**Small air-driven two-finger parallel gripper for robot wrists**

**Who and why**
- For builders of small-parts assembly cells. They order a few at a time and keep cells running for years, so spare jaws must fit without matching.
- A premium product: precision and life come before price, but cost still counts.
- 1,500 a year.

**Work**
- Both fingers move together about a fixed centre, 2.5 mm each.
- Grip 235 N, both fingers together, at 6 bar on 20 mm fingers. Supply is 4 to 6.5 bar.
- Close in 0.015 s with light fingers.
- Workpiece 0.9 kg; fingers up to 60 mm long and 0.12 kg each.
- Static load on one jaw: 650 N pulling away from the robot; 15 N m tilting along the travel; 10 N m tilting across it.
- Fingers return within 0.02 mm.

**Size and surroundings**
- At most 60 x 30 x 28 mm at any jaw position, without hoses, and 100 g.
- Dry factory halls, IP40. Dusty cells have purge air at 0.5 to 1 bar.

**Must fit**
- Robot plate: four M3 screws on 27.2 x 17.5 mm, or M2.5 cap screws from the jaw side. Two 2 mm dowels, 27.6 mm apart, 5.1 mm behind centre.
- Side mounting: M2.5 screws 27.2 mm apart, 12.9 mm from the finger face.
- Air: M3 fittings on the front, or hose-free through the robot plate, 27.6 mm apart and 5.1 mm in front of centre, sealed by 2 x 1 mm O-rings.
- Fingers: two M2.5 screws per jaw, 9.3 mm apart, with 4 mm centring sleeves seated 2 mm deep. The inner one is 10.6 mm from centre when shut.
- The buyer's magnetic switches: two, for C-slots of 2.9 mm bore and 2.4 mm mouth. Leads leave toward the robot.

# The design

## What the loads ask for

Heights (z) are measured from the finger face toward the robot, x runs along the jaw travel, and the air ports face the front.

235 N is 117.5 N per jaw. At a friction of 0.1 on the work, it holds 23.5 N against a weight of 0.9 × 9.81 = 8.8 N, which leaves room for robot acceleration. The hard case is the 15 N m tilt, equal to 250 N at the tip of a 60 mm finger. It sizes the guide.

## Getting 235 N into 28 mm of height

| Choice | Option | Result at the brief's limits |
|---|---|---|
| Drive | Pistons lying along the jaws | Each needs 117.5 / 0.6 / 0.9 = 218 mm². Bored from the ends, they pass between mounting screws 17.5 apart, so they can be about 12.5 wide and must be 20 high. With a 10 mm guide that exceeds 28. Loses. |
| | **Upright piston with a wedge** | One piston moves both jaws and multiplies its force. 24.3 high. |
| Bore | Round | With 4 mm walls it must fill the full 30 mm width, at 19.8 diameter, to give 279 mm². It works, but makes the body nearly 4 mm wider and does not stop the piston turning. Loses. |
| | **Oval, 23 x 16** | 284 mm² on the rod side in a 24 mm body, and it keys the piston. |
| Wedge angle from the piston's axis | 30° | 223 N at the jaw faces, too little. |
| | 20° | Grips harder, but the stroke grows from 5.5 to 7.0 mm and the body with it. |
| | **25°** | 273 N at the jaw faces, stroke 2.5 / tan 25° = 5.36 mm, and 0.1 more for the play in the wedge. |

At 6 bar the piston closes with 284 × 0.6 = 171 N, less about 8 N of seal friction. With greased steel at a friction of 0.08 (4.6°), the grip is 163 / tan 29.6° − 0.08 × 163 ≈ 273 N at the jaw faces. Longer fingers press harder on the guide and lose some of this. I estimate 243 N on 20 mm fingers.

## A guide that resists tilting

One deep rib on each side would be simple, but the mounting screws' 4.6 mm counterbores start 6.45 from the middle. The grooves can therefore reach only 6.0, which leaves a 0.45 wall. I use three trapezoidal grooves a side instead, 1.9 deep at a pitch of 2.8.

Six ribs bear on 6 × 1.8 = 10.8 mm of width. With the jaw open, 21.45 mm of length is engaged.

- 15 N m along the travel: 6 × 15,000 / (10.8 × 21.45²) = 18 MPa peak. A single pair of ribs this deep would see 54 MPa.
- 10 N m across: 1,000 N a side on 116 mm² = 9 MPa.
- 650 N axial: 2.8 MPa mean, and about 6 MPa at the outer end, because the fingers sit outside the guide's middle.

A weak section is the lowest housing tooth, where the centre plate's seat thins it to 1.05 mm at the root. The 18 MPa gives 32 N per mm at a lever of 1 mm, or 6 × 32 / 1.05² ≈ 175 MPa. 7075-T6 yields near 480.

Every flank has 0.03 mm of play, of which anodising takes 0.012. Equal play lets the ribs share the load and lets spare jaws fit without selection.

## The wedge pulls as well as pushes

The head on the rod has a slanted T on each side, running in a T-slot in each jaw. The wing's outer face opens the jaw and its two hooks close it. The hooks overlap the jaw's lips by 1.4 mm a side over 2.98 mm when shut: 8.3 mm². Open, the slot's chamfered mouth leaves 6.4 mm², and the 250 N case gives 276 / 6.4 = 43 MPa.

The head is 2.7 high. Shut, it stays 0.2 under the channel's ceiling; open, it stays 0.13 above the centre plate.

The rod runs in a bore 4.5 mm long, on a land each side of its O-ring. With the jaws open and 250 N pulling on one of them, the 276 N passes 5.1 mm from the lower land's middle. The upper land, 2.75 above it and 1.2 long, then takes 276 × 5.1 / 2.75 = 512 N, or 512 / (1.2 × 6.05) ≈ 71 MPa. The lower, 1.7 long, takes that and the 250 N: 762 / (1.7 × 6.05) ≈ 74 MPa. The cover's pilot stops the piston when shut. When open, two pads of 40 mm² together land on the bore floor, almost wholly over the guide's walls: 188 / 40 = 5 MPa.

## Air, switches and no cables

Port A (left) opens the jaws. Its drilling rises through a slot in the gasket into a groove under the cover and so over the piston. Port B (right) closes them, through a notch at the bore floor that stays below the piston seal. Slanted 1.5 mm drillings join both to hose-free ports in the mounting face; wider ones would thin the 0.7 mm left to the mounting threads and the 0.6 mm of gasket beside their mouths. All four are delivered shut, and the user opens one pair.

Two C-slots in the front wall leave 0.95 mm to the bore. Four magnets, two on each side of the piston, let it go in either way round. The switch leads leave through a notch in the cover. A small port below the slots feeds purge air into a guide groove. The ends carry M1.6 holes for a dust cover.

## Cut from stock at 1,500 a year

At this volume, casting or moulding tools are hard to repay, since nearly every face needs cutting anyway.

| Piece | Material | Process | What it asks of the shape |
|---|---|---|---|
| Housing | 7075-T6 | Milled, guide broached, hard anodised | Guide runs straight through |
| Base jaw (2) | 42CrMo4 | Milled from tempered bar, ribs broached, face ground, blackened | Ribs run full length |
| Wedge hook | 16MnCr5 | Turned, milled, case-hardened, ground | Wings thick enough for a tough core |
| Piston | 7075-T6 | Milled, hard anodised | Oval reachable by an end mill |
| Cover | 7075-T6 | Milled from both sides, hard anodised | Open screw pockets |
| Cover gasket | Aramid fibre bonded with NBR; the model still has plain NBR rubber, to be changed before release | Cut from sheet | Flat outline |
| Centre plate | Stainless 304 | Laser-cut, countersunk | Flat |
| Port plug (2) | 42CrMo4 | Turned, hexagon broached, tempered, nickel-plated | Drilled relief below the hexagon |
| Label | PET | Die-cut | Plain oblong |

Bought parts are the screws, a 17 x 1.5 quad ring, a 6 x 1 O-ring, polyamide plug washers and 3 x 2.5 magnets.

## Assembly from both faces

1. Fold the rod's O-ring into its groove and slide the jaws in from the ends, stopping 3.8 mm short of shut.
2. Enter the wedge hook from the jaw side. The rod finds its bore before the wings meet the T-slots; pushed home, it draws the jaws in.
3. Hold the jaws shut, then fit the piston with its magnets and quad ring, and its screw.
4. Fit gasket, cover and four screws, then the hose-free ports' screws.
5. Fit centre plate, plugs, purge screw and label.

Screws get medium threadlocker, which releases under a key. To change a jaw, take off the cover, piston and centre plate; the wedge then comes out downward.

## Check against the brief

| Target | Verdict |
|---|---|
| 2.5 mm per jaw, together | Together: met, by one wedge. Travel: met as drawn. The wings' play in their slots is lost on reversal, and a stroke of 5.36 mm would miss by 0.04 mm; the piston runs 5.46 mm, for 5.46 × tan 25° − 0.044 = 2.50 mm. The price is that the head clears the centre plate by only 0.13 mm. A gasket that settles lowers the cover and shortens the stroke, so the travel is still to be measured in the gasket's long test |
| 235 N on 20 mm fingers | To be tested: 243 N estimated if greased; dry friction of 0.15 would leave about 185 to 203 N |
| Close in 0.015 s | Front ports to be tested: about 14 ms estimated. Hose-free ports: missed. Slanted drillings of 1.2 mm would take about 17 ms, and the 1.5 mm ones still need at best 14 + 3 × (1.2 / 1.5)⁴ = 15.2 ms. Before that connection is released, the upright drillings and the notch at the bore floor must be wider too; how far is to be worked out and timed, and the model doesn't have it yet |
| 0.9 kg workpiece | Met while greased: 23.5 N of hold against 8.8 N, at 235 N of grip. Missed at 4 bar: about 16 N on 20 mm fingers and 13 N on 60 mm ones are only 1.8 and 1.5 times the weight, and the trade asks for twice. Below 6 bar, where 60 mm fingers hold about 13 × 163 / 106 = 20 N, such work is not released until fingers that also hold it by its shape, which ties them to one part, have been tried |
| Fingers of 60 mm, 0.12 kg | To be tested: there are no cushions, so heavy fingers need throttled air |
| 650 N, 15 N m, 10 N m | To be tested: 18 MPa on the ribs and 175 MPa in the lowest tooth are safe, but the 0.45 walls beside the counterbores, above all at 10 N m, and the rod's lands at up to 74 MPa must prove themselves |
| 4 to 6.5 bar | Strength met: cover about 28 MPa at 6.5 bar; running at 4 bar to be tested |
| Return within 0.02 mm | To be tested: in the play, a 60 mm finger can rock about 0.1 mm either way along the travel and 0.2 mm across it; grip must take it up the same way each time |
| 60 x 30 x 28 mm | Met: 52 x 26.2 x 24.3, jaws open, over the plug heads |
| 100 g | 90 g estimated, to be weighed |
| IP40, purge air | Gaps about 0.2 mm against a 1 mm probe; to be tested |
| Plate, side, finger and air interfaces | Positions and threads met; M2.5 cap screws need plain heads (4.5 in a 4.6 counterbore), and from the jaw side they pass the M3 thread's 2.5 core with almost no play, to be tested |
| Switches | Slots as asked; the cover overlaps their bore by 0.05 mm at the notch, so the switches' entry is to be tested, as is the field strength |
| Spare jaws fit unmatched | To be tested on first batches |
| Premium, cost still counts | Not costed. Years of life aren't shown: wear of the wedge, ribs and seals, and from it the regreasing interval, must be worked out and proved by an endurance run |

Three points stay open:

- **Loss of air.** There is no spring and the wedge does not lock itself, so the grip goes when the air fails. The supply needs a double check valve, which the buyer must be asked to fit; the answer isn't in yet.
- **Gasket.** The four cover screws pull 1,400 N each, about 34 MPa on a thin fibre sheet with no metal stop. Creep and leakage need a long test.
- **Friction.** The grip depends on grease, so regreasing belongs in the service plan.

design.py (build123d, millimetres) builds the pieces and their assembly, and ends with product, the parts list, where each made piece names the folder of its shop programs. Its other words: bodies: what moves as one, the first standing still; joins: how the copies of a body hold; joints: a tree, each at 0 in the pose drawn; stops: copies that meet at the end of a range; loops: pins that close a linkage; order: each copy with the way it comes from, and how far; show: about six seconds of the product at work; stands: false if it is held, hung or bolted down; mounted: what a wall, door or bench holds; along: threaded on before the wire is fixed; part_of: the larger machine; carries: the load of its use; yearly: how many are made in a year; spec: the ratings, loads, sizes and flows of such a product; aside: pushed off its place meanwhile; drives: what moves each axis; tools: tool points with their payload.

FILE: design.py
"""Pneumatic two-finger parallel gripper, size 40, double-acting: oval piston, wedge hook, multi-tooth guide.

Jaws down and closed, their faces at z = 0; they travel along X; the air ports face -Y.
"""
from math import cos, dist, pi, radians, sin, tan

from build123d import *


# Threads: pitch by diameter
M1_6, M2, M2_5, M3 = 1.6, 2, 2.5, 3
PITCH = {M1_6: 0.35, M2: 0.4, M2_5: 0.45, M3: 0.5}
DRILL_POINT, REAMING_STOCK = 140, 0.2
EDGE, LEAD_IN = 0.2, 0.3  # broken edges; chamfers where pieces enter each other

# Housing
LENGTH, WIDTH, HEIGHT = 50, 24, 24.3
UNDERSIDE, SHOULDER, SHOULDER_R = 0.9, 14.1, 0.4
BLOCK_LENGTH = 32.4
BEVEL, BEVEL_RUN = 0.9, 1.6
BEVEL_WAIST, BEVEL_ARC_R = 0.6, 800  # the long bevels follow an arc and widen toward the ends
FRONT = -WIDTH / 2

# Multi-tooth guide
CHANNEL_WIDTH, CHANNEL_FLOOR = 8.2, 10.3
TEETH, TOOTH_Z, TOOTH_PITCH = 3, 3.3, 2.8
TOOTH_ROOT, TOOTH_DEPTH, FLANK_ANGLE = 1.9, 1.9, 15
TOOTH_LEVELS = [TOOTH_Z + k * TOOTH_PITCH for k in range(TEETH)]
FLANK_PLAY, SIDE_PLAY, FLOOR_PLAY = 0.03, 0.1, 0.1  # alike on all twelve flanks, so that the ribs share the load; the anodising takes 0.012

# Mounting: M3 from the base, or M2.5 cap screws (ISO 4762) from the jaw side or across
MOUNT_X, MOUNT_Y = 13.6, 8.75
MOUNTS = [(i * MOUNT_X, j * MOUNT_Y) for i, j in ((-1, -1), (1, -1), (1, 1), (-1, 1))]
MOUNT_BORE, MOUNT_SEAT_Z = 4.6, 15.6
BASE_X, BASE_Y = 13.8, 5.1  # in the mounting face: dowel holes at the back, hose-free ports at the front
DOWELS = [(-BASE_X, BASE_Y), (BASE_X, BASE_Y)]
DOWEL_D, DOWEL_DEPTH, DOWEL_DRILL = 2, 3, 3.6  # H7, for dowel pins ISO 8734 in the adapter plate
CROSS_Z = 12.9
CROSS_D, CROSS_BORE_DEPTH = 2.6, 6
DUST_Y, DUST_Z = 5.9, 10.8  # M1.6 holes for a dust cover
DUST_TAP, DUST_DRILL = 3, 4

# Sensor slots, ports and label
SLOT_X, SLOT_END_Z, SLOT_MOUTH, SLOT_D, SLOT_AXIS_DEPTH = 1.9, 5.7, 2.4, 2.9, 1.6
PORT_X, PORT_Z = 9.3, 16.4  # air ports M3: A (left) opens, B (right) closes
PORT_TAP, PORT_DRILL = 3.95, 4.7
PORT_MOUTH_D, PORT_MOUTH_DEPTH = 3.2, 0.7  # clears the run-out of the plug's thread
BASE_PORTS = [(-BASE_X, -BASE_Y), (BASE_X, -BASE_Y)]
BASE_PORT_TAP, BASE_PORT_DRILL = 4.2, 7.5  # M2, each in a flat of 4.3 for an O-ring 2 x 1 in the adapter plate
PURGE_Z, PURGE_SINK = 3.3, 2.6
PURGE_TAP, PURGE_DRILL = 3.8, 4.4
PURGE_JET_D, PURGE_JET_DEPTH = 0.8, 6.2  # no wider than the groove's floor, so that it spares the lowest tooth
LABEL_X, LABEL_Z, LABEL_LENGTH, LABEL_WIDTH, LABEL_T, LABEL_PLAY = -13.3, 5.6, 16, 4.3, 0.2, 0.2

# Wedge gear
JAW_STROKE = 2.5
WEDGE_ANGLE = 25  # flanks to the piston's axis
SLOPE = tan(radians(WEDGE_ANGLE))
LOST_STROKE = 0.1  # takes up the wings' play in their slots on reversal
PISTON_STROKE = JAW_STROKE / SLOPE + LOST_STROKE
HEAD_TOP, HEAD_HEIGHT, HEAD_WIDTH, WEB_WIDTH = 10.1, 2.7, 6.2, 3
CORE_X, HOOK_GAP, WING_T = 3.2, 2.5, 1.7  # core at the head's top, then groove and wing across the flank
HOOK_PLAY, LIP_PLAY, HEAD_PLAY = 0.02, 0.2, 0.1
FLANK_OUT = Vector(cos(radians(WEDGE_ANGLE)), 0, -sin(radians(WEDGE_ANGLE)))
FLANK_UP = Vector(sin(radians(WEDGE_ANGLE)), 0, cos(radians(WEDGE_ANGLE)))
FLANK = Plane((CORE_X, 0, HEAD_TOP), x_dir=FLANK_OUT, z_dir=FLANK_UP)  # section across the right-hand T

# Seat of the cover
SEAT_Z, SEAT_WIDTH, COVER_PLAY = 21.1, 21.8, 0.1
EAR_LENGTH, EAR_WIDTH, EAR_BLEND = 26, 16, 2.5  # the seat widens round the bore's ends
SEAM_END_X, SEAM_DEPTH = 11.6, 0.25  # the seam under the cover runs out into the housing as a V-groove

# Cylinder
BORE_LENGTH, BORE_WIDTH, BORE_FLOOR = 23, 16, 11.5
BORE_LEAD, BORE_LEAD_ANGLE = 0.2, 30  # lead-in for the quad ring
BOSS_D, BOSS_TOP = 9.4, 14.8  # guides the rod on a land each side of its seal
ROD_BORE, ROD_PLAY = 6.1, 0.05
ROD_D = ROD_BORE - ROD_PLAY
ROD_RING_BORE, ROD_RING_CORD, ROD_GROOVE_D, ROD_GROOVE_WIDTH, ROD_GROOVE_Z = 6, 1, 7.65, 1.3, 12.95
AIR_X, AIR_Y, AIR_D = 9, -8.1, 1.4  # upright air drillings
AIR_HOLES = [(-AIR_X, AIR_Y), (AIR_X, AIR_Y)]
LINK_D, LINK_ANGLE = 1.5, 55  # slanted drillings from their mouths down to the hose-free ports
LINK_RUN = dist(AIR_HOLES[0], BASE_PORTS[0])
LINK_LENGTH = LINK_RUN / sin(radians(LINK_ANGLE))
LINKS = [Plane((x, y, SEAT_Z), z_dir=(x - u, y - v, LINK_RUN / tan(radians(LINK_ANGLE)))) for (x, y), (u, v) in zip(AIR_HOLES, BASE_PORTS)]
NOTCH_X, NOTCH_Y, NOTCH_RUN, NOTCH_D, NOTCH_HEIGHT = 7.1, -5.4, 2.1, 6, 1.2  # lets port B in at the bore's floor, below the piston's seal

COVER_TOP, COVER_FLANGE_Z = 24.2, 22.3
COVER_SCREW_X, COVER_SCREW_Y, HEAD_POCKET = 5.9, 9.7, 4.7
COVER_SCREWS = [(i * COVER_SCREW_X, j * COVER_SCREW_Y) for i, j in ((-1, -1), (1, -1), (1, 1), (-1, 1))]
COVER_HOLE, COVER_SCREW_LENGTH, COVER_TAP, COVER_DRILL = 2.7, 5, 4.6, 5.4
LEAD_WIDTH, LEAD_DEPTH, LEAD_R = 7.4, 3, 1.6  # notch for the sensor leads
GASKET_T, GASKET_CLAMPED, GASKET_HOLE, GASKET_SETBACK = 0.4, 0.3, 2.6, 0.3
COVER_Z = SEAT_Z + GASKET_CLAMPED
PILOT_Z, PILOT_PLAY = 20.7, 0.05  # the pilot carries the gasket, enters the bore and stops the closing piston
RECESS_D, RECESS_Z = 13.6, 23.3
FEED_WIDTH, FEED_Z = 1.6, 22.3  # groove from port A's drilling to the recess
FEED_START, FEED_END = (-9.2, -7.5), (-5.5, -2)  # it keeps a wall to the screw head's pocket and to the cover's edge
FEED_MIDDLE = [(a + b) / 2 for a, b in zip(FEED_START, FEED_END)]
FEED_INLET = [(a + b) / 2 for a, b in zip(AIR_HOLES[0], FEED_START)]

# Piston: its two pads land on the bore's floor, over the guide's walls; the pocket stays clear of the rod boss
PAD_Z = BORE_FLOOR + PISTON_STROKE
PAD_LENGTH, PAD_HEIGHT = 7, 0.2
SKIRT_Z = PAD_Z + PAD_HEIGHT
PISTON_PLAY, CROWN_D, CROWN_Z = 0.1, 13, 23.2
QUAD_CORD, QUAD_Z, QUAD_GROOVE_WIDTH, QUAD_GLAND = 1.5, 19.05, 1.7, 1.25
BOSS_POCKET_D, HUB_Z, SOCKET_DEPTH = 10, 20.4, 0.9
PISTON_HOLE, PISTON_SINK, PISTON_SCREW_LENGTH = 3.2, 6.72, 6  # countersink for ISO 10642 M3
MAGNET_X, MAGNET_Y, MAGNET_D, MAGNET_T, MAGNET_HOLE, MAGNET_DEPTH = 6.1, 3.8, 3, 2.5, 3.1, 2.6
MAGNETS = [(i * MAGNET_X, j * MAGNET_Y) for i in (-1, 1) for j in (-1, 1)]  # on both sides: the piston works either way round
ROD_END = HUB_Z + SOCKET_DEPTH
ROD_TAP, ROD_DRILL, ROD_LEAD, ROD_LEAD_RUN, ROD_ROOT_R = 4.9, 5.8, 0.25, 0.45, 0.5

# Base jaws: fingers take M2.5 screws and centring sleeves
JAW_STEP_X, JAW_END_X = 7.1, 23.5
JAW_NOSE_X, JAW_STEP_Z = 0.25, 2
JAW_WIDTH, JAW_TOP = CHANNEL_WIDTH - 2 * SIDE_PLAY, CHANNEL_FLOOR - FLOOR_PLAY
RIB_TIP = CHANNEL_WIDTH / 2 + TOOTH_DEPTH - SIDE_PLAY
JAW_EDGE = 0.3
SLEEVE_D, SLEEVE_DEPTH = 4, 2  # seats 4 H7
FINGER_X, FINGER_PITCH = 10.6, 9.3
FINGER_HOLES = [(FINGER_X, 0), (FINGER_X + FINGER_PITCH, 0)]
FINGER_TAP, FINGER_DRILL = 6, 7
GREASE_XS, GREASE_D, GREASE_DEPTH = (6, 12, 18), 4.76, 0.25  # scoops across the ribs' crests
RIB_LEAD = 0.6  # chamfer at the nose that leads the ribs in

# Centre plate
PLATE_LENGTH, PLATE_WIDTH, PLATE_R, PLATE_T, PLATE_PLAY = 13.6, 21.2, 2.5, 0.91, 0.2
PLATE_SCREW_X, PLATE_SCREW_Y = 4.3, 8
PLATE_SCREWS = [(i * PLATE_SCREW_X, j * PLATE_SCREW_Y) for i, j in ((-1, -1), (1, -1), (1, 1), (-1, 1))]
PLATE_SINK, PLATE_HEAD_D, PLATE_HEAD_RIM = 4.5, 3.8, 0.15
PLATE_HOLE, PLATE_SCREW_LENGTH, PLATE_TAP, PLATE_DRILL, PLATE_TAP_SINK = 3.2, 5, 5, 5.8, 2.9
PLATE_SEAT_Z = UNDERSIDE + PLATE_T
PLATE_SCREW_Z = UNDERSIDE + (PLATE_SINK - PLATE_HEAD_D) / 2 - PLATE_HEAD_RIM

# Port plugs
PLUG_D, PLUG_HEAD, PLUG_EDGE, PLUG_HEX, PLUG_SINK = 6.4, 1.7, 0.3, 2.03, 2.8
PLUG_SHANK, PLUG_SOCKET = 3.7, 1.1
PLUG_RING_BORE, PLUG_RING_D, PLUG_RING_T = 3.2, 5.5, 0.5  # sealing washer M3
PURGE_SCREW_SUNK, PLUG_TURN = 0.2, 35
PURGE_SCREW_LENGTH, BASE_SCREW_LENGTH, BASE_SCREW_SUNK = 3, 3, 0.3


def facing_down(z):
    return Plane((0, 0, z), x_dir=(1, 0, 0), z_dir=(0, 0, -1))


def facing_up(z):
    return Plane.XY.offset(z)


FRONT_FACE = Plane.XZ.offset(WIDTH / 2)
BACK_FACE = Plane((0, WIDTH / 2, 0), x_dir=(-1, 0, 0), z_dir=(0, 1, 0))
END_FACES = [Plane((i * LENGTH / 2, 0, 0), x_dir=(0, i, 0), z_dir=(i, 0, 0)) for i in (1, -1)]


def point_length(d):
    """Height of a drill's cone."""
    return d / 2 / tan(radians(DRILL_POINT / 2))


def tap_drill(d):
    return round(d - PITCH[d], 2)


def turned(profile):
    """The solid swept by an outline of (radius, z) about Z."""
    with BuildPart() as solid:
        with BuildSketch(Plane.XZ):
            with BuildLine():
                Polyline(*profile, close=True)
            make_face()
        revolve(axis=Axis.Z)
    return solid.part


def hole(*steps, sink=0, point=False):
    """The room of a hole from z = 0 down: steps of (diameter, depth), a 90 degree countersink, a drill's point."""
    r = steps[0][0] / 2
    profile = [(0, 0), (sink / 2, 0), (r, r - sink / 2)] if sink else [(0, 0), (r, 0)]
    for (d, depth), (below, _) in zip(steps, (*steps[1:], (0, 0))):
        profile += [(d / 2, -depth), (below / 2, -depth - (point_length(d) if point and not below else 0))]
    return turned(profile)


def tapped(d, thread_depth, drill_depth, sink=0):
    return hole((d, thread_depth), (tap_drill(d), drill_depth), sink=sink, point=True)


def tooth_half(y, play=0.0):
    """Half the height of a guide groove, or with play of a rib, at y from the middle."""
    return TOOTH_ROOT / 2 - (y - CHANNEL_WIDTH / 2) * tan(radians(FLANK_ANGLE)) - play / cos(radians(FLANK_ANGLE))


def guide_outline(root, tip, low, high, play=0.0):
    """Corners (y, z) of the toothed section."""
    side = [(root, low)]
    for z in TOOTH_LEVELS:
        for y, way in ((root, -1), (tip, -1), (tip, 1), (root, 1)):
            side.append((y, z + way * tooth_half(y, play)))
    side.append((root, high))
    return side + [(-y, z) for y, z in reversed(side)]


def flank_x(across, z):
    """Where a face of the wedge gear, so far out from the core's flank, crosses the height z."""
    return CORE_X + across / cos(radians(WEDGE_ANGLE)) - (HEAD_TOP - z) * SLOPE


def slot_mouth(grow):
    """Where the T-slot opens in the jaw's step, larger by grow on every side: middle, length and width."""
    hook, floor = flank_x(HOOK_GAP, JAW_STEP_Z), flank_x(HOOK_GAP + WING_T, JAW_STEP_Z)
    return (hook + floor) / 2, floor - hook + 2 * grow, HEAD_WIDTH + 2 * (HEAD_PLAY + grow)


def oval(inset=0.0):
    with BuildSketch() as shape:
        SlotOverall(BORE_LENGTH - 2 * inset, BORE_WIDTH - 2 * inset)
    return shape.sketch


def seat_outline(inset, width):
    """The cover's seat seen from the base: a slot across the housing, with an ear at each end of the bore."""
    with BuildSketch() as shape:
        Rectangle(SEAT_WIDTH - 2 * inset, width)
        SlotOverall(EAR_LENGTH - 2 * inset, EAR_WIDTH - 2 * inset)
        fillet([v for v in shape.vertices() if 1 < abs(v.Y) < EAR_WIDTH / 2], EAR_BLEND + inset)
    return shape.sketch


def housing_front():
    """The T that the housing shows from the front."""
    with BuildSketch() as shape:
        with Locations((0, UNDERSIDE)):
            Rectangle(LENGTH, SHOULDER - UNDERSIDE, align=(Align.CENTER, Align.MIN))
            Rectangle(BLOCK_LENGTH, HEIGHT - UNDERSIDE, align=(Align.CENTER, Align.MIN))
        with Locations((0, SEAT_Z)):
            Rectangle(SEAT_WIDTH, HEIGHT, align=(Align.CENTER, Align.MIN), mode=Mode.SUBTRACT)
        fillet([v for v in shape.vertices() if abs(v.Y - SHOULDER) < 0.01 and abs(v.X) < LENGTH / 2 - 1], SHOULDER_R)
    return shape.sketch


def housing_plan():
    """Corners of the guide block seen from the jaws."""
    x, y = LENGTH / 2, WIDTH / 2
    half = [(x - BEVEL_RUN, -y), (x, BEVEL - y), (x, y - BEVEL), (x - BEVEL_RUN, y)]
    return half + [(-u, -v) for u, v in half]


def make_housing():
    with BuildPart() as housing:
        # Body, with bevelled corners and broken edges
        extrude(Plane.XZ * housing_front(), amount=WIDTH / 2, both=True)
        sides = housing.faces().filter_by(Axis.Y)
        chamfer([e for e in sides.edges() if e.center().Z > SHOULDER - 0.01 and abs(e.center().Z - SEAT_Z) > 0.01], EDGE)
        with BuildSketch():
            Polygon(*housing_plan(), align=None)
        extrude(amount=HEIGHT, mode=Mode.INTERSECT)
        for j in (-1, 1):
            with Locations((0, j * (BEVEL_ARC_R + BEVEL_WAIST + FRONT), UNDERSIDE)):
                Cone(BEVEL_ARC_R, BEVEL_ARC_R + HEIGHT, HEIGHT, align=(Align.CENTER, Align.CENTER, Align.MIN), mode=Mode.INTERSECT)
        with BuildSketch(Plane.YZ):
            with Locations((-CHANNEL_WIDTH / 2, UNDERSIDE), (CHANNEL_WIDTH / 2, UNDERSIDE)):
                RegularPolygon(EDGE, 4)
        extrude(amount=LENGTH / 2, both=True, mode=Mode.SUBTRACT)
        with BuildSketch(Plane.XZ):
            with Locations(*[(i * x / 2, z) for i in (-1, 1) for x, z in ((LENGTH, UNDERSIDE), (BLOCK_LENGTH, HEIGHT))]):
                RegularPolygon(EDGE, 4)
        extrude(amount=WIDTH / 2, both=True, mode=Mode.SUBTRACT)

        # Multi-tooth guide
        with BuildSketch(Plane.YZ):
            Polygon(*guide_outline(CHANNEL_WIDTH / 2, CHANNEL_WIDTH / 2 + TOOTH_DEPTH, 0, CHANNEL_FLOOR), align=None)
        extrude(amount=LENGTH / 2, both=True, mode=Mode.SUBTRACT)
        for end in END_FACES:
            for lead in (EDGE, 0):
                with BuildSketch(end.offset(lead - EDGE)):
                    Polygon(*guide_outline(CHANNEL_WIDTH / 2 + lead, CHANNEL_WIDTH / 2 + TOOTH_DEPTH + lead, 0, CHANNEL_FLOOR + lead, -lead), align=None)
            loft(ruled=True, mode=Mode.SUBTRACT)
            with Locations(end), Locations((-DUST_Y, DUST_Z), (DUST_Y, DUST_Z)):
                add(tapped(M1_6, DUST_TAP, DUST_DRILL, M1_6 + 2 * EDGE), mode=Mode.SUBTRACT)

        # Seat of the centre plate
        with BuildSketch(facing_up(UNDERSIDE)):
            RectangleRounded(PLATE_LENGTH + 2 * PLATE_PLAY, PLATE_WIDTH + 2 * PLATE_PLAY, PLATE_R + PLATE_PLAY)
        extrude(amount=PLATE_T, mode=Mode.SUBTRACT)
        with BuildSketch(facing_up(UNDERSIDE)):
            RectangleRounded(PLATE_LENGTH + 2 * (PLATE_PLAY + EDGE), PLATE_WIDTH + 2 * (PLATE_PLAY + EDGE), PLATE_R + PLATE_PLAY + EDGE)
        extrude(amount=2 * EDGE, taper=45, mode=Mode.SUBTRACT)
        with Locations(facing_down(PLATE_SEAT_Z)), Locations(*PLATE_SCREWS):
            add(tapped(M2, PLATE_TAP, PLATE_DRILL, PLATE_TAP_SINK), mode=Mode.SUBTRACT)

        # Seat of the cover, oval bore, rod boss and seal groove
        extrude(facing_up(SEAT_Z) * seat_outline(0, WIDTH), amount=HEIGHT - SEAT_Z, mode=Mode.SUBTRACT)
        with BuildSketch(facing_up(BORE_FLOOR)):
            SlotOverall(BORE_LENGTH, BORE_WIDTH)
        extrude(amount=SEAT_Z - BORE_FLOOR, mode=Mode.SUBTRACT)
        seat = housing.faces().filter_by(Axis.Z).filter_by_position(Axis.Z, SEAT_Z - 0.01, SEAT_Z + 0.01)[0]
        chamfer(seat.inner_wires().edges(), BORE_LEAD, BORE_LEAD / tan(radians(BORE_LEAD_ANGLE)), reference=seat)
        with BuildSketch(facing_up(BORE_FLOOR)):
            SlotCenterPoint((NOTCH_X, NOTCH_Y + NOTCH_RUN / 2), (NOTCH_X, NOTCH_Y), NOTCH_D)
        extrude(amount=NOTCH_HEIGHT, dir=(0, 0, 1), mode=Mode.SUBTRACT)
        with BuildSketch(facing_up(BORE_FLOOR)):
            Circle(BOSS_D / 2)
        extrude(amount=BOSS_TOP - BORE_FLOOR)
        with Locations(facing_down(CHANNEL_FLOOR)):
            add(hole((ROD_BORE, BOSS_TOP - CHANNEL_FLOOR), sink=ROD_BORE + 2 * LEAD_IN), mode=Mode.SUBTRACT)
        with Locations((0, 0, ROD_GROOVE_Z)):
            Cylinder(ROD_GROOVE_D / 2, ROD_GROOVE_WIDTH, mode=Mode.SUBTRACT)
        with Locations(facing_up(SEAT_Z)), Locations(*COVER_SCREWS):
            add(tapped(M2_5, COVER_TAP, COVER_DRILL), mode=Mode.SUBTRACT)
        with BuildSketch(Plane.YZ):
            with Locations((FRONT, COVER_Z), (-FRONT, COVER_Z)):
                RegularPolygon(SEAM_DEPTH, 4)
        extrude(amount=SEAM_END_X, both=True, mode=Mode.SUBTRACT)
        with Locations(FRONT_FACE, BACK_FACE), Locations((-SEAM_END_X, COVER_Z), (SEAM_END_X, COVER_Z)):
            add(turned([(0, 0), (SEAM_DEPTH, 0), (0, -SEAM_DEPTH)]), mode=Mode.SUBTRACT)

        # Mounting holes
        with Locations(facing_down(UNDERSIDE)), Locations(*MOUNTS):
            add(hole((MOUNT_BORE, MOUNT_SEAT_Z - UNDERSIDE), (M3, HEIGHT), sink=MOUNT_BORE + 2 * EDGE), mode=Mode.SUBTRACT)
        with Locations(facing_up(HEIGHT)), Locations(*DOWELS):
            add(hole((DOWEL_D, DOWEL_DEPTH), (DOWEL_D - REAMING_STOCK, DOWEL_DRILL), sink=DOWEL_D + 2 * LEAD_IN, point=True), mode=Mode.SUBTRACT)
        with Locations(FRONT_FACE, BACK_FACE), Locations((-MOUNT_X, CROSS_Z), (MOUNT_X, CROSS_Z)):
            add(hole((MOUNT_BORE, CROSS_BORE_DEPTH), (CROSS_D, WIDTH / 2), sink=MOUNT_BORE + 2 * EDGE), mode=Mode.SUBTRACT)

        # Air ports, their drillings, and the purge port
        with Locations(FRONT_FACE):
            with Locations((-PORT_X, PORT_Z), (PORT_X, PORT_Z)):
                add(hole((PORT_MOUTH_D, PORT_MOUTH_DEPTH), (M3, PORT_TAP), (tap_drill(M3), PORT_DRILL), point=True), mode=Mode.SUBTRACT)
            with Locations((0, PURGE_Z)):
                add(tapped(M2, PURGE_TAP, PURGE_DRILL, PURGE_SINK), mode=Mode.SUBTRACT)
                add(hole((PURGE_JET_D, PURGE_JET_DEPTH), point=True), mode=Mode.SUBTRACT)
        for x, z in ((-AIR_X, PORT_Z), (AIR_X, BORE_FLOOR)):
            with Locations((x, AIR_Y, SEAT_Z)):
                add(hole((AIR_D, SEAT_Z - z), point=True), mode=Mode.SUBTRACT)
        with Locations(facing_up(HEIGHT)), Locations(*BASE_PORTS):
            add(tapped(M2, BASE_PORT_TAP, BASE_PORT_DRILL), mode=Mode.SUBTRACT)
        with Locations(*LINKS):
            add(hole((LINK_D, LINK_LENGTH), point=True), mode=Mode.SUBTRACT)
            Cylinder(LINK_D / 2, 2 * LINK_D, mode=Mode.SUBTRACT)

        # C-slots for magnetic switches
        for x in (-SLOT_X, SLOT_X):
            r = SLOT_MOUTH / 2
            with BuildSketch(Plane((x, FRONT, SLOT_END_Z))) as mouth:
                with BuildLine():
                    Polyline((0, SLOT_AXIS_DEPTH + r), (0, 0), (r + EDGE, 0), (r, EDGE), (r, SLOT_AXIS_DEPTH))
                    CenterArc((0, SLOT_AXIS_DEPTH), r, 0, 90)
                make_face()
            revolve(axis=Axis((x, FRONT, SLOT_END_Z), (0, 1, 0)), revolution_arc=180, mode=Mode.SUBTRACT)
            with BuildSketch(Plane((x, FRONT, SLOT_END_Z))):
                add(mouth.sketch_local)
                mirror(about=Plane.YZ)
            extrude(amount=SEAT_Z - SLOT_END_Z, dir=(0, 0, 1), mode=Mode.SUBTRACT)
            with Locations((x, FRONT + SLOT_AXIS_DEPTH, SEAT_Z)):
                add(hole((SLOT_D, SEAT_Z - SLOT_END_Z - EDGE), point=True), mode=Mode.SUBTRACT)

        # Recess for the label
        with BuildSketch(FRONT_FACE):
            with Locations((LABEL_X, LABEL_Z)):
                SlotOverall(LABEL_LENGTH + 2 * LABEL_PLAY, LABEL_WIDTH + 2 * LABEL_PLAY)
        extrude(amount=-LABEL_T, mode=Mode.SUBTRACT)
    return housing.part


def make_base_jaw():
    with BuildPart() as jaw:
        with BuildSketch(Plane.YZ.offset(JAW_NOSE_X)):
            Polygon(*guide_outline(JAW_WIDTH / 2, RIB_TIP, 0, JAW_TOP, FLANK_PLAY), align=None)
        extrude(amount=JAW_END_X - JAW_NOSE_X)

        # Step that runs over the centre plate
        Box(2 * JAW_STEP_X, 2 * RIB_TIP, 2 * JAW_STEP_Z, mode=Mode.SUBTRACT)

        # Edges and corners of the finger face
        chamfer(jaw.faces().sort_by(Axis.Z)[0].edges(), JAW_EDGE)
        with BuildSketch():
            with Locations(*[(x, j * JAW_WIDTH / 2) for x in (JAW_STEP_X, JAW_END_X) for j in (-1, 1)]):
                RegularPolygon(JAW_EDGE, 4)
        extrude(amount=JAW_STEP_Z, mode=Mode.SUBTRACT)

        # Slanted T-slot: room for the wedge's core, its web and its wing; the floor is relieved in the middle
        with BuildSketch(FLANK):
            with Locations((LIP_PLAY, 0)):
                Rectangle(2 * CORE_X, HEAD_WIDTH + 2 * HEAD_PLAY, align=(Align.MAX, Align.CENTER))
            Rectangle(HOOK_GAP + WING_T + HEAD_PLAY, WEB_WIDTH + 2 * LIP_PLAY, align=(Align.MIN, Align.CENTER))
            with Locations((HOOK_GAP, 0)):
                Rectangle(WING_T, HEAD_WIDTH + 2 * HEAD_PLAY, align=(Align.MIN, Align.CENTER))
        extrude(amount=2 * JAW_TOP, both=True, mode=Mode.SUBTRACT)

        # Lead-in for the wing, all round the slot's mouth
        x, length, width = slot_mouth(LEAD_IN)
        with BuildSketch(facing_up(JAW_STEP_Z)):
            with Locations((x, 0)):
                RectangleRounded(length, width, 2 * LEAD_IN + HEAD_PLAY)
        extrude(amount=2 * LEAD_IN, taper=45, mode=Mode.SUBTRACT)

        # Finger holes
        with Locations(facing_down(0)), Locations(*FINGER_HOLES):
            add(hole((SLEEVE_D, SLEEVE_DEPTH), (M2_5, FINGER_TAP), (tap_drill(M2_5), FINGER_DRILL), sink=SLEEVE_D + 2 * JAW_EDGE, point=True), mode=Mode.SUBTRACT)

        # Grease pockets, and the ribs' lead-in
        with BuildSketch():
            with Locations(*[(x, j * (RIB_TIP - GREASE_DEPTH + GREASE_D / 2)) for x in GREASE_XS for j in (-1, 1)]):
                Circle(GREASE_D / 2)
            with Locations((JAW_NOSE_X, -RIB_TIP), (JAW_NOSE_X, RIB_TIP)):
                RegularPolygon(RIB_LEAD, 4)
        extrude(amount=JAW_TOP, mode=Mode.SUBTRACT)
    return jaw.part


def make_wedge_hook():
    low, wing = HEAD_TOP - HEAD_HEIGHT, HOOK_GAP + WING_T - HOOK_PLAY
    with BuildPart() as wedge:
        # One half of the head, with a groove behind the wing on each side
        with BuildSketch(Plane.XZ):
            Polygon((0, low), (flank_x(wing, low), low), (flank_x(wing, HEAD_TOP), HEAD_TOP), (0, HEAD_TOP), align=None)
            with Locations((flank_x(wing, HEAD_TOP) - LEAD_IN, HEAD_TOP)):
                Rectangle(1, 2, align=(Align.MIN, Align.CENTER), mode=Mode.SUBTRACT)
        extrude(amount=HEAD_WIDTH / 2, both=True)
        with BuildSketch(FLANK):
            Rectangle(HOOK_GAP + HOOK_PLAY, 2 * HEAD_WIDTH, align=(Align.MIN, Align.CENTER))
            Rectangle(HOOK_GAP + HOOK_PLAY, WEB_WIDTH, align=(Align.MIN, Align.CENTER), mode=Mode.SUBTRACT)
        extrude(amount=2 * HEAD_HEIGHT, both=True, mode=Mode.SUBTRACT)
        mirror(about=Plane.YZ)

        # Rod, with a radius at its root and a lead-in for its seal
        r = ROD_D / 2
        with BuildSketch(Plane.XZ):
            with BuildLine():
                side = Polyline((r, HEAD_TOP + ROD_ROOT_R), (r, ROD_END - ROD_LEAD_RUN), (r - ROD_LEAD, ROD_END), (0, ROD_END), (0, HEAD_TOP), (r + ROD_ROOT_R, HEAD_TOP))
                RadiusArc(side @ 1, side @ 0, ROD_ROOT_R)
            make_face()
        revolve(axis=Axis.Z)
        Box(LENGTH, HEAD_WIDTH, 2 * HEIGHT, mode=Mode.INTERSECT)
        with Locations((0, 0, ROD_END)):
            add(tapped(M3, ROD_TAP, ROD_DRILL, M3 + 2 * EDGE), mode=Mode.SUBTRACT)
    return wedge.part


def make_piston():
    with BuildPart() as piston:
        extrude(facing_up(SKIRT_Z) * oval(PISTON_PLAY), amount=PILOT_Z - SKIRT_Z)
        with BuildSketch(facing_up(PILOT_Z)):
            Circle(CROWN_D / 2)
        extrude(amount=CROWN_Z - PILOT_Z)
        ends = piston.faces().sort_by(Axis.Z)
        chamfer(ends[0].edges() + ends[-1].edges(), LEAD_IN)

        # Stop pads: air reaches the face beside them
        with BuildSketch(Plane.YZ):
            with Locations((0, SKIRT_Z)):
                Trapezoid(BORE_WIDTH - 2 * (PISTON_PLAY + LEAD_IN), PAD_HEIGHT, 45, rotation=180, align=(Align.CENTER, Align.MIN))
        extrude(amount=PAD_LENGTH / 2, both=True)

        # Groove for the quad ring
        extrude(facing_up(QUAD_Z) * (oval() - oval(QUAD_GLAND)), amount=QUAD_GROOVE_WIDTH / 2, both=True, mode=Mode.SUBTRACT)

        # Pocket over the rod boss, socket for the rod, and the screw's countersink
        with Locations(facing_down(PAD_Z)):
            add(hole((BOSS_POCKET_D, HUB_Z - PAD_Z)), mode=Mode.SUBTRACT)
        with Locations(facing_down(HUB_Z)):
            add(hole((ROD_BORE, SOCKET_DEPTH), sink=ROD_BORE + EDGE), mode=Mode.SUBTRACT)
        with Locations(facing_up(CROWN_Z)):
            CounterSinkHole(PISTON_HOLE / 2, PISTON_SINK / 2, counter_sink_angle=90)

        # Magnet pockets
        with Locations(facing_down(SKIRT_Z)), Locations(*MAGNETS):
            add(hole((MAGNET_HOLE, MAGNET_DEPTH)), mode=Mode.SUBTRACT)
    return piston.part


def cover_outline():
    with BuildSketch() as shape:
        add(seat_outline(COVER_PLAY, WIDTH))
        with Locations((0, FRONT)):
            RectangleRounded(LEAD_WIDTH, 2 * LEAD_DEPTH, LEAD_R, mode=Mode.SUBTRACT)
        chamfer([v for v in shape.vertices() if abs(v.Y) > WIDTH / 2 - 0.01], EDGE)
    return shape.sketch


def feed_outline():
    """The way from port A's drilling to the room over the piston."""
    with BuildSketch() as shape:
        SlotCenterPoint(FEED_MIDDLE, FEED_END, FEED_WIDTH)
    return shape.sketch


def inlet_outline():
    """The gasket's slot, from port A's drilling to the start of the cover's groove."""
    with BuildSketch() as shape:
        SlotCenterPoint(FEED_INLET, FEED_START, FEED_WIDTH)
    return shape.sketch


def make_cover():
    with BuildPart() as cover:
        extrude(facing_up(COVER_Z) * cover_outline(), amount=COVER_TOP - COVER_Z)
        chamfer(cover.faces().sort_by(Axis.Z)[-1].edges(), EDGE)
        with BuildSketch(Plane.YZ):
            with Locations((FRONT, COVER_Z), (-FRONT, COVER_Z)):
                RegularPolygon(EDGE, 4)
        extrude(amount=SEAT_WIDTH / 2, both=True, mode=Mode.SUBTRACT)

        # Underside: pilot, recess for the piston's crown, air groove
        extrude(facing_up(PILOT_Z) * oval(PILOT_PLAY), amount=COVER_Z - PILOT_Z)
        with BuildSketch(facing_up(PILOT_Z)):
            Circle(RECESS_D / 2)
        extrude(amount=RECESS_Z - PILOT_Z, mode=Mode.SUBTRACT)
        extrude(facing_up(PILOT_Z) * feed_outline(), amount=FEED_Z - PILOT_Z, dir=(0, 0, 1), mode=Mode.SUBTRACT)

        # Open pockets for the screw heads
        with BuildSketch(facing_up(COVER_FLANGE_Z)):
            for x, y in COVER_SCREWS:
                SlotCenterPoint((x, 2 * y), (x, y), HEAD_POCKET)
                with Locations((x, FRONT if y < 0 else -FRONT)):
                    RegularPolygon(HEAD_POCKET / 2 + EDGE, 4)
            with Locations((0, FRONT)):
                Rectangle(2 * COVER_SCREW_X, 2 * LEAD_DEPTH)
        extrude(amount=COVER_TOP - COVER_FLANGE_Z, dir=(0, 0, 1), mode=Mode.SUBTRACT)

        with Locations(facing_up(COVER_TOP)), Locations(*COVER_SCREWS):
            Hole(COVER_HOLE / 2)
    return cover.part


def gasket_outline():
    """It shuts the mouth of drilling B, and has a slot over drilling A."""
    with BuildSketch() as shape:
        add(cover_outline())
        Rectangle(EAR_LENGTH, WIDTH - 2 * GASKET_SETBACK, mode=Mode.INTERSECT)
        add(oval(PILOT_PLAY), mode=Mode.SUBTRACT)
        with Locations(*COVER_SCREWS):
            Circle(GASKET_HOLE / 2, mode=Mode.SUBTRACT)
        add(inlet_outline(), mode=Mode.SUBTRACT)
    return shape.sketch


def make_cover_gasket():
    with BuildPart() as gasket:
        extrude(gasket_outline(), amount=GASKET_T)
    return gasket.part


def make_centre_plate():
    with BuildPart() as plate:
        with BuildSketch():
            RectangleRounded(PLATE_LENGTH, PLATE_WIDTH, PLATE_R)
        extrude(amount=PLATE_T)
        with Locations(facing_down(0)), Locations(*PLATE_SCREWS):
            CounterSinkHole(PLATE_HOLE / 2, PLATE_SINK / 2, counter_sink_angle=90)
    return plate.part


def make_port_plug():
    with BuildPart() as plug:
        Cylinder(PLUG_D / 2, PLUG_HEAD, align=(Align.CENTER, Align.CENTER, Align.MIN))
        Cylinder(M3 / 2, PLUG_SHANK, align=(Align.CENTER, Align.CENTER, Align.MAX))
        ends = plug.edges().filter_by(GeomType.CIRCLE).sort_by(Axis.Z)
        chamfer([ends[0], ends[-1]], PLUG_EDGE)
        with Locations((0, 0, PLUG_HEAD)):
            add(hole((round(PLUG_HEX), PLUG_SOCKET + EDGE), sink=PLUG_SINK, point=True), mode=Mode.SUBTRACT)
        with BuildSketch(facing_up(PLUG_HEAD)):
            RegularPolygon(PLUG_HEX / 2, 6, major_radius=False)
        extrude(amount=-PLUG_SOCKET, mode=Mode.SUBTRACT)
    return plug.part


def make_label():
    with BuildPart() as label:
        with BuildSketch():
            SlotOverall(LABEL_LENGTH, LABEL_WIDTH)
        extrude(amount=LABEL_T)
    return label.part


# Bought parts


def six_lobe(across):
    """A hexalobular socket (ISO 10664), by its size over the lobes."""
    with BuildSketch() as shape:
        Circle(across / 2)
        with PolarLocations(0.55 * across, 6):
            Circle(0.19 * across, mode=Mode.SUBTRACT)
    return shape.sketch


def hexagon(flats):
    with BuildSketch() as shape:
        RegularPolygon(flats / 2, 6, major_radius=False)
    return shape.sketch


def screw(d, length, head, socket, socket_depth):
    """head: its outline of (radius, z), from the shank up."""
    tip, top = 0.12 * d, head[-1][1]
    with BuildPart() as part:
        add(turned([(0, -length), (d / 2 - tip, -length), (d / 2, tip - length), *head, (0, top)]))
        extrude(facing_up(top) * socket, amount=socket_depth, dir=(0, 0, -1), mode=Mode.SUBTRACT)
    return part.part


def cap_head(d, across, high):
    return [(d / 2, 0), (across / 2, 0), (across / 2, high - EDGE), (across / 2 - EDGE, high)]


def make_cover_screw():
    """ISO 14580: the head is 4.32 to 4.5 across and 1.71 to 1.85 high."""
    return screw(M2_5, COVER_SCREW_LENGTH, cap_head(M2_5, across=4.4, high=1.75), six_lobe(across=2.4), socket_depth=0.9)


def make_plate_screw():
    r = PLATE_HEAD_D / 2
    return screw(M2, PLATE_SCREW_LENGTH, [(M2 / 2, M2 / 2 - r - PLATE_HEAD_RIM), (r, -PLATE_HEAD_RIM), (r, 0)], six_lobe(across=1.75), socket_depth=0.65)


def make_piston_screw():
    return screw(M3, PISTON_SCREW_LENGTH, [(M3 / 2, (M3 - PISTON_SINK) / 2), (PISTON_SINK / 2, 0)], hexagon(flats=2), socket_depth=1.3)


def make_purge_screw():
    return screw(M2, PURGE_SCREW_LENGTH, [(M2 / 2, 0)], six_lobe(across=1.5), socket_depth=1.2)


def make_base_port_screw():
    return screw(M2, BASE_SCREW_LENGTH, [(M2 / 2, 0)], hexagon(flats=0.9), socket_depth=0.8)


def make_rod_ring():
    with BuildPart() as ring:
        Torus((ROD_RING_BORE + ROD_RING_CORD) / 2, ROD_RING_CORD / 2)
    return ring.part


def make_plug_ring():
    with BuildPart() as washer:
        with BuildSketch():
            Circle(PLUG_RING_D / 2)
            Circle(PLUG_RING_BORE / 2, mode=Mode.SUBTRACT)
        extrude(amount=PLUG_RING_T)
    return washer.part


def make_quad_ring():
    """A round four-lobed ring, as it lies in the piston's oval groove."""
    lobe = QUAD_CORD / 5
    with BuildPart() as ring:
        with BuildSketch(Plane.YZ) as section:
            with Locations(((BORE_WIDTH - QUAD_GLAND) / 2, 0)):
                Rectangle(QUAD_CORD - 1.2 * lobe, QUAD_CORD - 1.2 * lobe)
                with GridLocations(QUAD_CORD - 2 * lobe, QUAD_CORD - 2 * lobe, 2, 2):
                    Circle(lobe)
        run = (BORE_LENGTH - BORE_WIDTH) / 2
        extrude(amount=run, both=True)
        revolve(Pos(run, 0, 0) * section.sketch, Axis((run, 0, 0), (0, 0, -1)), 180)
        add(ring.part, rotation=(0, 0, 180))
    return ring.part


def make_magnet():
    with BuildPart() as magnet:
        Cylinder(MAGNET_D / 2, MAGNET_T, align=(Align.CENTER, Align.CENTER, Align.MIN))
    return magnet.part

if __name__ == "__main__":
    jaw, plug, plug_ring, magnet = make_base_jaw(), make_port_plug(), make_plug_ring(), make_magnet()
    cover_screw, plate_screw, base_port_screw = make_cover_screw(), make_plate_screw(), make_base_port_screw()
    assembly = Compound(children=[
        Location() * make_housing(),  # Housing-1
        Location() * jaw,  # Base jaw-1
        Location((0, 0, 0), (0, 0, 180)) * jaw,  # Base jaw-2
        Location() * make_wedge_hook(),  # Wedge hook-1
        Location() * make_piston(),  # Piston-1
        Location((0, 0, CROWN_Z)) * make_piston_screw(),  # Piston screw-1
        Location((0, 0, QUAD_Z)) * make_quad_ring(),  # Quad ring-1
        Location((0, 0, ROD_GROOVE_Z)) * make_rod_ring(),  # Rod ring-1
        *[Location((x, y, SKIRT_Z + MAGNET_DEPTH - MAGNET_T)) * magnet for x, y in MAGNETS],  # Magnet
        Location((0, 0, COVER_Z - GASKET_T)) * make_cover_gasket(),  # Cover gasket-1
        Location() * make_cover(),  # Cover-1
        *[Location((x, y, COVER_FLANGE_Z)) * cover_screw for x, y in COVER_SCREWS],  # Cover screw
        *[Location((x, y, HEIGHT - BASE_SCREW_SUNK)) * base_port_screw for x, y in BASE_PORTS],  # Base port screw
        Location((0, 0, UNDERSIDE)) * make_centre_plate(),  # Centre plate-1
        *[Location((x, y, PLATE_SCREW_Z), (180, 0, 0)) * plate_screw for x, y in PLATE_SCREWS],  # Plate screw
        *[Location((x, FRONT - PLUG_RING_T, PORT_Z), (90, 0, PLUG_TURN)) * plug for x in (-PORT_X, PORT_X)],  # Port plug
        *[Location((x, FRONT, PORT_Z), (90, 0, 0)) * plug_ring for x in (-PORT_X, PORT_X)],  # Plug ring
        Location((0, FRONT + PURGE_SCREW_SUNK, PURGE_Z), (90, 0, 0)) * make_purge_screw(),  # Purge screw-1
        Location((LABEL_X, FRONT + LABEL_T, LABEL_Z), (90, 0, 0)) * make_label(),  # Label-1
    ])


def thread(male, d, start, end):
    return {"male": male, "d": d, "pitch": PITCH[d], "from": start, "to": end}


def copies(name, count):
    return [f"{name}-{k + 1}" for k in range(count)]


# Ratings. At 6 bar the piston closes with 171 N and opens with 188 N, less 8 N for the seals. Greased (friction 0.08), both jaws
# together grip with 273 N at their faces and 243 N or more on fingers of 20 mm; outward with a tenth more.
BAR, MOST_BAR, GRIP_FORCE, AXIAL_FORCE = 6, 6.5, 235, 650
WORKPIECE_KG, FINGER_KG, FINGER_LENGTH, MOMENT_X, MOMENT_Y = 0.9, 0.12, 60, 10000, 15000  # moments in N mm, static
FINGER_MIDDLE = FINGER_X + FINGER_PITCH / 2
OPENING_AREA = pi / 4 * BORE_WIDTH**2 + (BORE_LENGTH - BORE_WIDTH) * BORE_WIDTH
CLOSING_AREA = OPENING_AREA - pi / 4 * ROD_D**2
CLOSING_SECONDS = 0.015
ANODISED = "#b5a888 anodised aluminium"
HOOK_Z = HEAD_TOP - HEAD_HEIGHT / 2
HOOK_X = flank_x(HOOK_GAP + WING_T / 2, HOOK_Z)
JAWS_APART = (HEAD_TOP - JAW_STEP_Z) * SLOPE  # here the T-slots' mouths stand over the wings
OVER_PISTON, UNDER_PISTON = [*FEED_MIDDLE, (COVER_Z + FEED_Z) / 2], [BORE_WIDTH / 2, 0, ROD_GROOVE_Z]

product = {
    "name": "Pneumatic two-finger parallel gripper, size 40, double-acting",
    "yearly": 1500,
    "pieces": {
        "Housing": {"folder": "housing", "material": "aluminium 7075-T6", "finish": ANODISED,
                    "threads": [thread(False, M3, [x, FRONT, PORT_Z], [x, FRONT + PORT_TAP, PORT_Z]) for x in (-PORT_X, PORT_X)]},
        "Base jaw": {"folder": "base_jaw", "material": "alloy steel 42CrMo4", "finish": "#4c4a51 blackened steel",
                     "threads": [thread(False, M2_5, [x, y, SLEEVE_DEPTH], [x, y, FINGER_TAP]) for x, y in FINGER_HOLES]},
        "Wedge hook": {"folder": "wedge_hook", "material": "case-hardening steel 16MnCr5", "finish": "steel"},
        "Piston": {"folder": "piston", "material": "aluminium 7075-T6", "finish": ANODISED},
        "Cover": {"folder": "cover", "material": "aluminium 7075-T6", "finish": ANODISED},
        "Cover gasket": {"folder": "cover_gasket", "material": "rubber NBR", "finish": "#6b5f4a rubber"},
        "Centre plate": {"folder": "centre_plate", "material": "stainless steel 304", "finish": "#d4d2d5 brushed stainless steel"},
        "Port plug": {"folder": "port_plug", "material": "alloy steel 42CrMo4", "finish": "nickel",
                      "threads": [thread(True, M3, [0, 0, 0], [0, 0, -PLUG_SHANK])]},
        "Label": {"folder": "label", "material": "PET", "finish": "#1f4c82 plastic"},
        "Piston screw": {"bought": f"ISO10642 M3x{PISTON_SCREW_LENGTH}"},  # class 10.9
        "Base port screw": {"bought": f"ISO4026 M2x{BASE_SCREW_LENGTH}"},
        "Cover screw": {"bought": "hexalobular cheese head screw ISO 14580 M2.5x5, class 8.8", "material": "steel", "finish": "zinc steel",  # 1400 N each, against a proof load of 1970
                        "threads": [thread(True, M2_5, [0, 0, 0], [0, 0, -COVER_SCREW_LENGTH])]},
        "Plate screw": {"bought": "hexalobular countersunk screw ISO 14581 M2x5", "material": "steel", "finish": "zinc steel",
                        "threads": [thread(True, M2, [0, 0, -1.2], [0, 0, -PLATE_SCREW_LENGTH])]},
        "Purge screw": {"bought": "hexalobular set screw DIN 34827 M2x3", "material": "steel", "finish": "zinc steel",
                        "threads": [thread(True, M2, [0, 0, 0], [0, 0, -PURGE_SCREW_LENGTH])]},
        "Quad ring": {"bought": "quad ring seal 17x1.5 NBR 70", "material": "rubber NBR", "finish": "black rubber"},
        "Rod ring": {"bought": "ORING 6x1", "material": "rubber NBR"},
        "Plug ring": {"bought": f"polyamide sealing washer M3, {PLUG_RING_BORE}x{PLUG_RING_D}x{PLUG_RING_T}", "material": "PA6", "finish": "grey plastic"},
        "Magnet": {"bought": f"MAGNET {MAGNET_D}x{MAGNET_T}"},
    },
    "bodies": {
        "housing": ["Housing-1"],
        "piston": ["Piston-1", "Wedge hook-1", "Piston screw-1", "Quad ring-1", *copies("Magnet", 4)],
        "right jaw": ["Base jaw-1"],
        "left jaw": ["Base jaw-2"],
    },
    "joins": [
        *[[copy, "Piston-1", "glue"] for copy in copies("Magnet", 4)], ["Label-1", "Housing-1", "glue"],
        # On the screws the glue is a medium threadlocker, which also seals the grub screws and the piston screw's cone, and lets go under a key
        ["Piston screw-1", "Wedge hook-1", "glue"],
        *[[copy, "Housing-1", "glue"] for copy in (*copies("Cover screw", 4), *copies("Plate screw", 4), *copies("Base port screw", 2), "Purge screw-1")],
    ],
    "joints": [
        {"name": "piston", "type": "slide", "on": "housing", "moves": "piston", "at": [0, 0, ROD_GROOVE_Z], "axis": [0, 0, -1], "range": [0, PISTON_STROKE]},
        {"name": "right jaw", "type": "slide", "on": "housing", "moves": "right jaw", "at": [FINGER_X, 0, TOOTH_LEVELS[1]], "axis": [1, 0, 0], "range": [0, PISTON_STROKE * SLOPE]},  # as if the wings had no play
        {"name": "left jaw", "type": "slide", "on": "housing", "moves": "left jaw", "at": [-FINGER_X, 0, TOOTH_LEVELS[1]], "axis": [-1, 0, 0], "range": [0, PISTON_STROKE * SLOPE]},
    ],
    "loops": [  # no pins: each wing of the wedge hook slides flat in the slanted T-slot of its jaw
        {"between": [side, "piston"], "type": "slot", "at": [i * HOOK_X, 0, HOOK_Z], "axis": [0, 1, 0], "along": [i * FLANK_UP.X, 0, FLANK_UP.Z]}
        for side, i in (("right jaw", 1), ("left jaw", -1))
    ],
    "stops": [
        {"joint": "piston", "at": 0, "between": ["Piston-1", "Cover-1"]},
        {"joint": "piston", "at": PISTON_STROKE, "between": ["Piston-1", "Housing-1"]},
    ],
    # Supply: compressed air, 4 to 6.5 bar, from the robot's 5/2 valve to ports A and B. There is no electric part and no cable.
    # It is delivered with all ports shut: the user takes out either the two port plugs or the two base port screws.
    "drives": [{"joint": "piston", "by": ["Housing-1", "Piston-1"], "rated": round(CLOSING_AREA * BAR / 10), "peak": round(CLOSING_AREA * MOST_BAR / 10),
                "speed": round(PISTON_STROKE / CLOSING_SECONDS)}],
    "tools": [{"on": "Base jaw-1", "at": [FINGER_MIDDLE, 0, 0], "payload_kg": WORKPIECE_KG}],  # the work hangs between the user's fingers on both jaws
    "order": [
        {"put": ["Housing-1"]},
        {"put": ["Rod ring-1"], "from": [0, 0, 1], "travel": 20},  # folded through the rod bore into its groove
        {"put": ["Base jaw-1"], "from": [1, 0, 0], "travel": 30},
        {"put": ["Base jaw-2"], "from": [-1, 0, 0], "travel": 30},
        # The jaws wait 3.8 out. The rod runs 2.9 into its bore before the wings enter the chamfered T-slots; pushed on home, the wedge draws both jaws in.
        {"put": ["Wedge hook-1"], "from": [0, 0, -1], "travel": 25, "aside": {"Base jaw-1": [JAWS_APART, 0, 0], "Base jaw-2": [-JAWS_APART, 0, 0]}},
        {"group": "piston", "steps": [
            {"put": ["Piston-1"]},
            {"put": copies("Magnet", 4), "from": [0, 0, -1], "travel": 8},  # all with the same pole outward
            {"put": ["Quad ring-1"], "from": [0, 0, 1], "travel": 10},  # stretched over the rim
        ]},
        {"put": ["@piston"], "from": [0, 0, 1], "travel": 20},  # the jaws are held shut, which keeps the wedge up
        {"put": ["Piston screw-1"], "from": [0, 0, 1], "travel": 15},  # 1.2 N m
        {"group": "cover", "steps": [
            {"put": ["Cover-1"]},
            {"put": ["Cover gasket-1"], "from": [0, 0, -1], "travel": 6},  # snug on the pilot
        ]},
        {"put": ["@cover"], "from": [0, 0, 1], "travel": 10},
        {"put": copies("Cover screw", 4), "from": [0, 0, 1], "travel": 12},  # 0.7 N m
        {"put": copies("Base port screw", 2), "from": [0, 0, 1], "travel": 8},
        {"put": ["Centre plate-1"], "from": [0, 0, -1], "travel": 10},
        {"put": copies("Plate screw", 4), "from": [0, 0, -1], "travel": 12},  # 0.15 N m
        {"put": copies("Plug ring", 2), "from": [0, -1, 0], "travel": 6},
        {"put": copies("Port plug", 2), "from": [0, -1, 0], "travel": 10},  # 0.3 N m
        {"put": ["Purge screw-1"], "from": [0, -1, 0], "travel": 8},
        {"put": ["Label-1"], "from": [0, -1, 0], "travel": 6},
    ],
    "show": [
        {"move": {"piston": PISTON_STROKE}, "seconds": 1.5},
        {"move": {"piston": 0}, "seconds": 1.5},
        {"move": {"piston": PISTON_STROKE}, "seconds": 1},
        {"move": {"piston": 0}, "seconds": 0.5},
        {"move": {"piston": PISTON_STROKE}, "seconds": 1},
        {"move": {"piston": 0}, "seconds": 0.5},
    ],
    "stands": False,
    "mounted": ["Housing-1"],
    "part_of": "industrial robot",
    "carries": [{"on": copies("Base jaw", 2), "newtons": round(9.81 * (WORKPIECE_KG + 2 * FINGER_KG))}],
    "spec": {
        "size": [LENGTH, WIDTH + PLUG_RING_T + PLUG_HEAD, HEIGHT],
        "grams": 90,
        "ip": 40,
        # newtons is one jaw's share of the grip, rated the closing air
        "work": [{"drive": "piston", "by": "fluid", "out": side, "travel": JAW_STROKE, "newtons": GRIP_FORCE / 2, "rated": round(CLOSING_AREA * BAR / 10)} for side in ("right jaw", "left jaw")],
        "loads": [{"in": "Housing-1", "bar": MOST_BAR}, {"in": "Cover-1", "bar": MOST_BAR},
                  {"on": "Base jaw-1", "newtons": AXIAL_FORCE, "way": [0, 0, -1], "at": [FINGER_MIDDLE, 0, 0]},
                  {"on": "Base jaw-1", "newtons": round(MOMENT_X / FINGER_LENGTH), "way": [0, 1, 0], "at": [FINGER_MIDDLE, 0, -FINGER_LENGTH]},
                  {"on": "Base jaw-1", "newtons": round(MOMENT_Y / FINGER_LENGTH), "way": [1, 0, 0], "at": [FINGER_MIDDLE, 0, -FINGER_LENGTH]},
                  {"joint": "right jaw", "newtons": GRIP_FORCE / 2}],
        # Each flow starts behind its plug, where the user's fitting ends
        "flows": [{"of": "air", "bar": BAR, "in": [-PORT_X, FRONT + PORT_TAP, PORT_Z], "out": OVER_PISTON, "bore": 1},
                  {"of": "air", "bar": BAR, "in": [PORT_X, FRONT + PORT_TAP, PORT_Z], "out": UNDER_PISTON, "bore": 1},
                  *[{"of": "air", "bar": BAR, "in": [x, y, HEIGHT - BASE_PORT_TAP], "out": room, "bore": 1} for (x, y), room in zip(BASE_PORTS, (OVER_PISTON, UNDER_PISTON))]],
        "mates": [["Housing-1", "M3"], ["Base jaw-1", "M2.5"], ["Base jaw-2", "M2.5"]],
    },
}
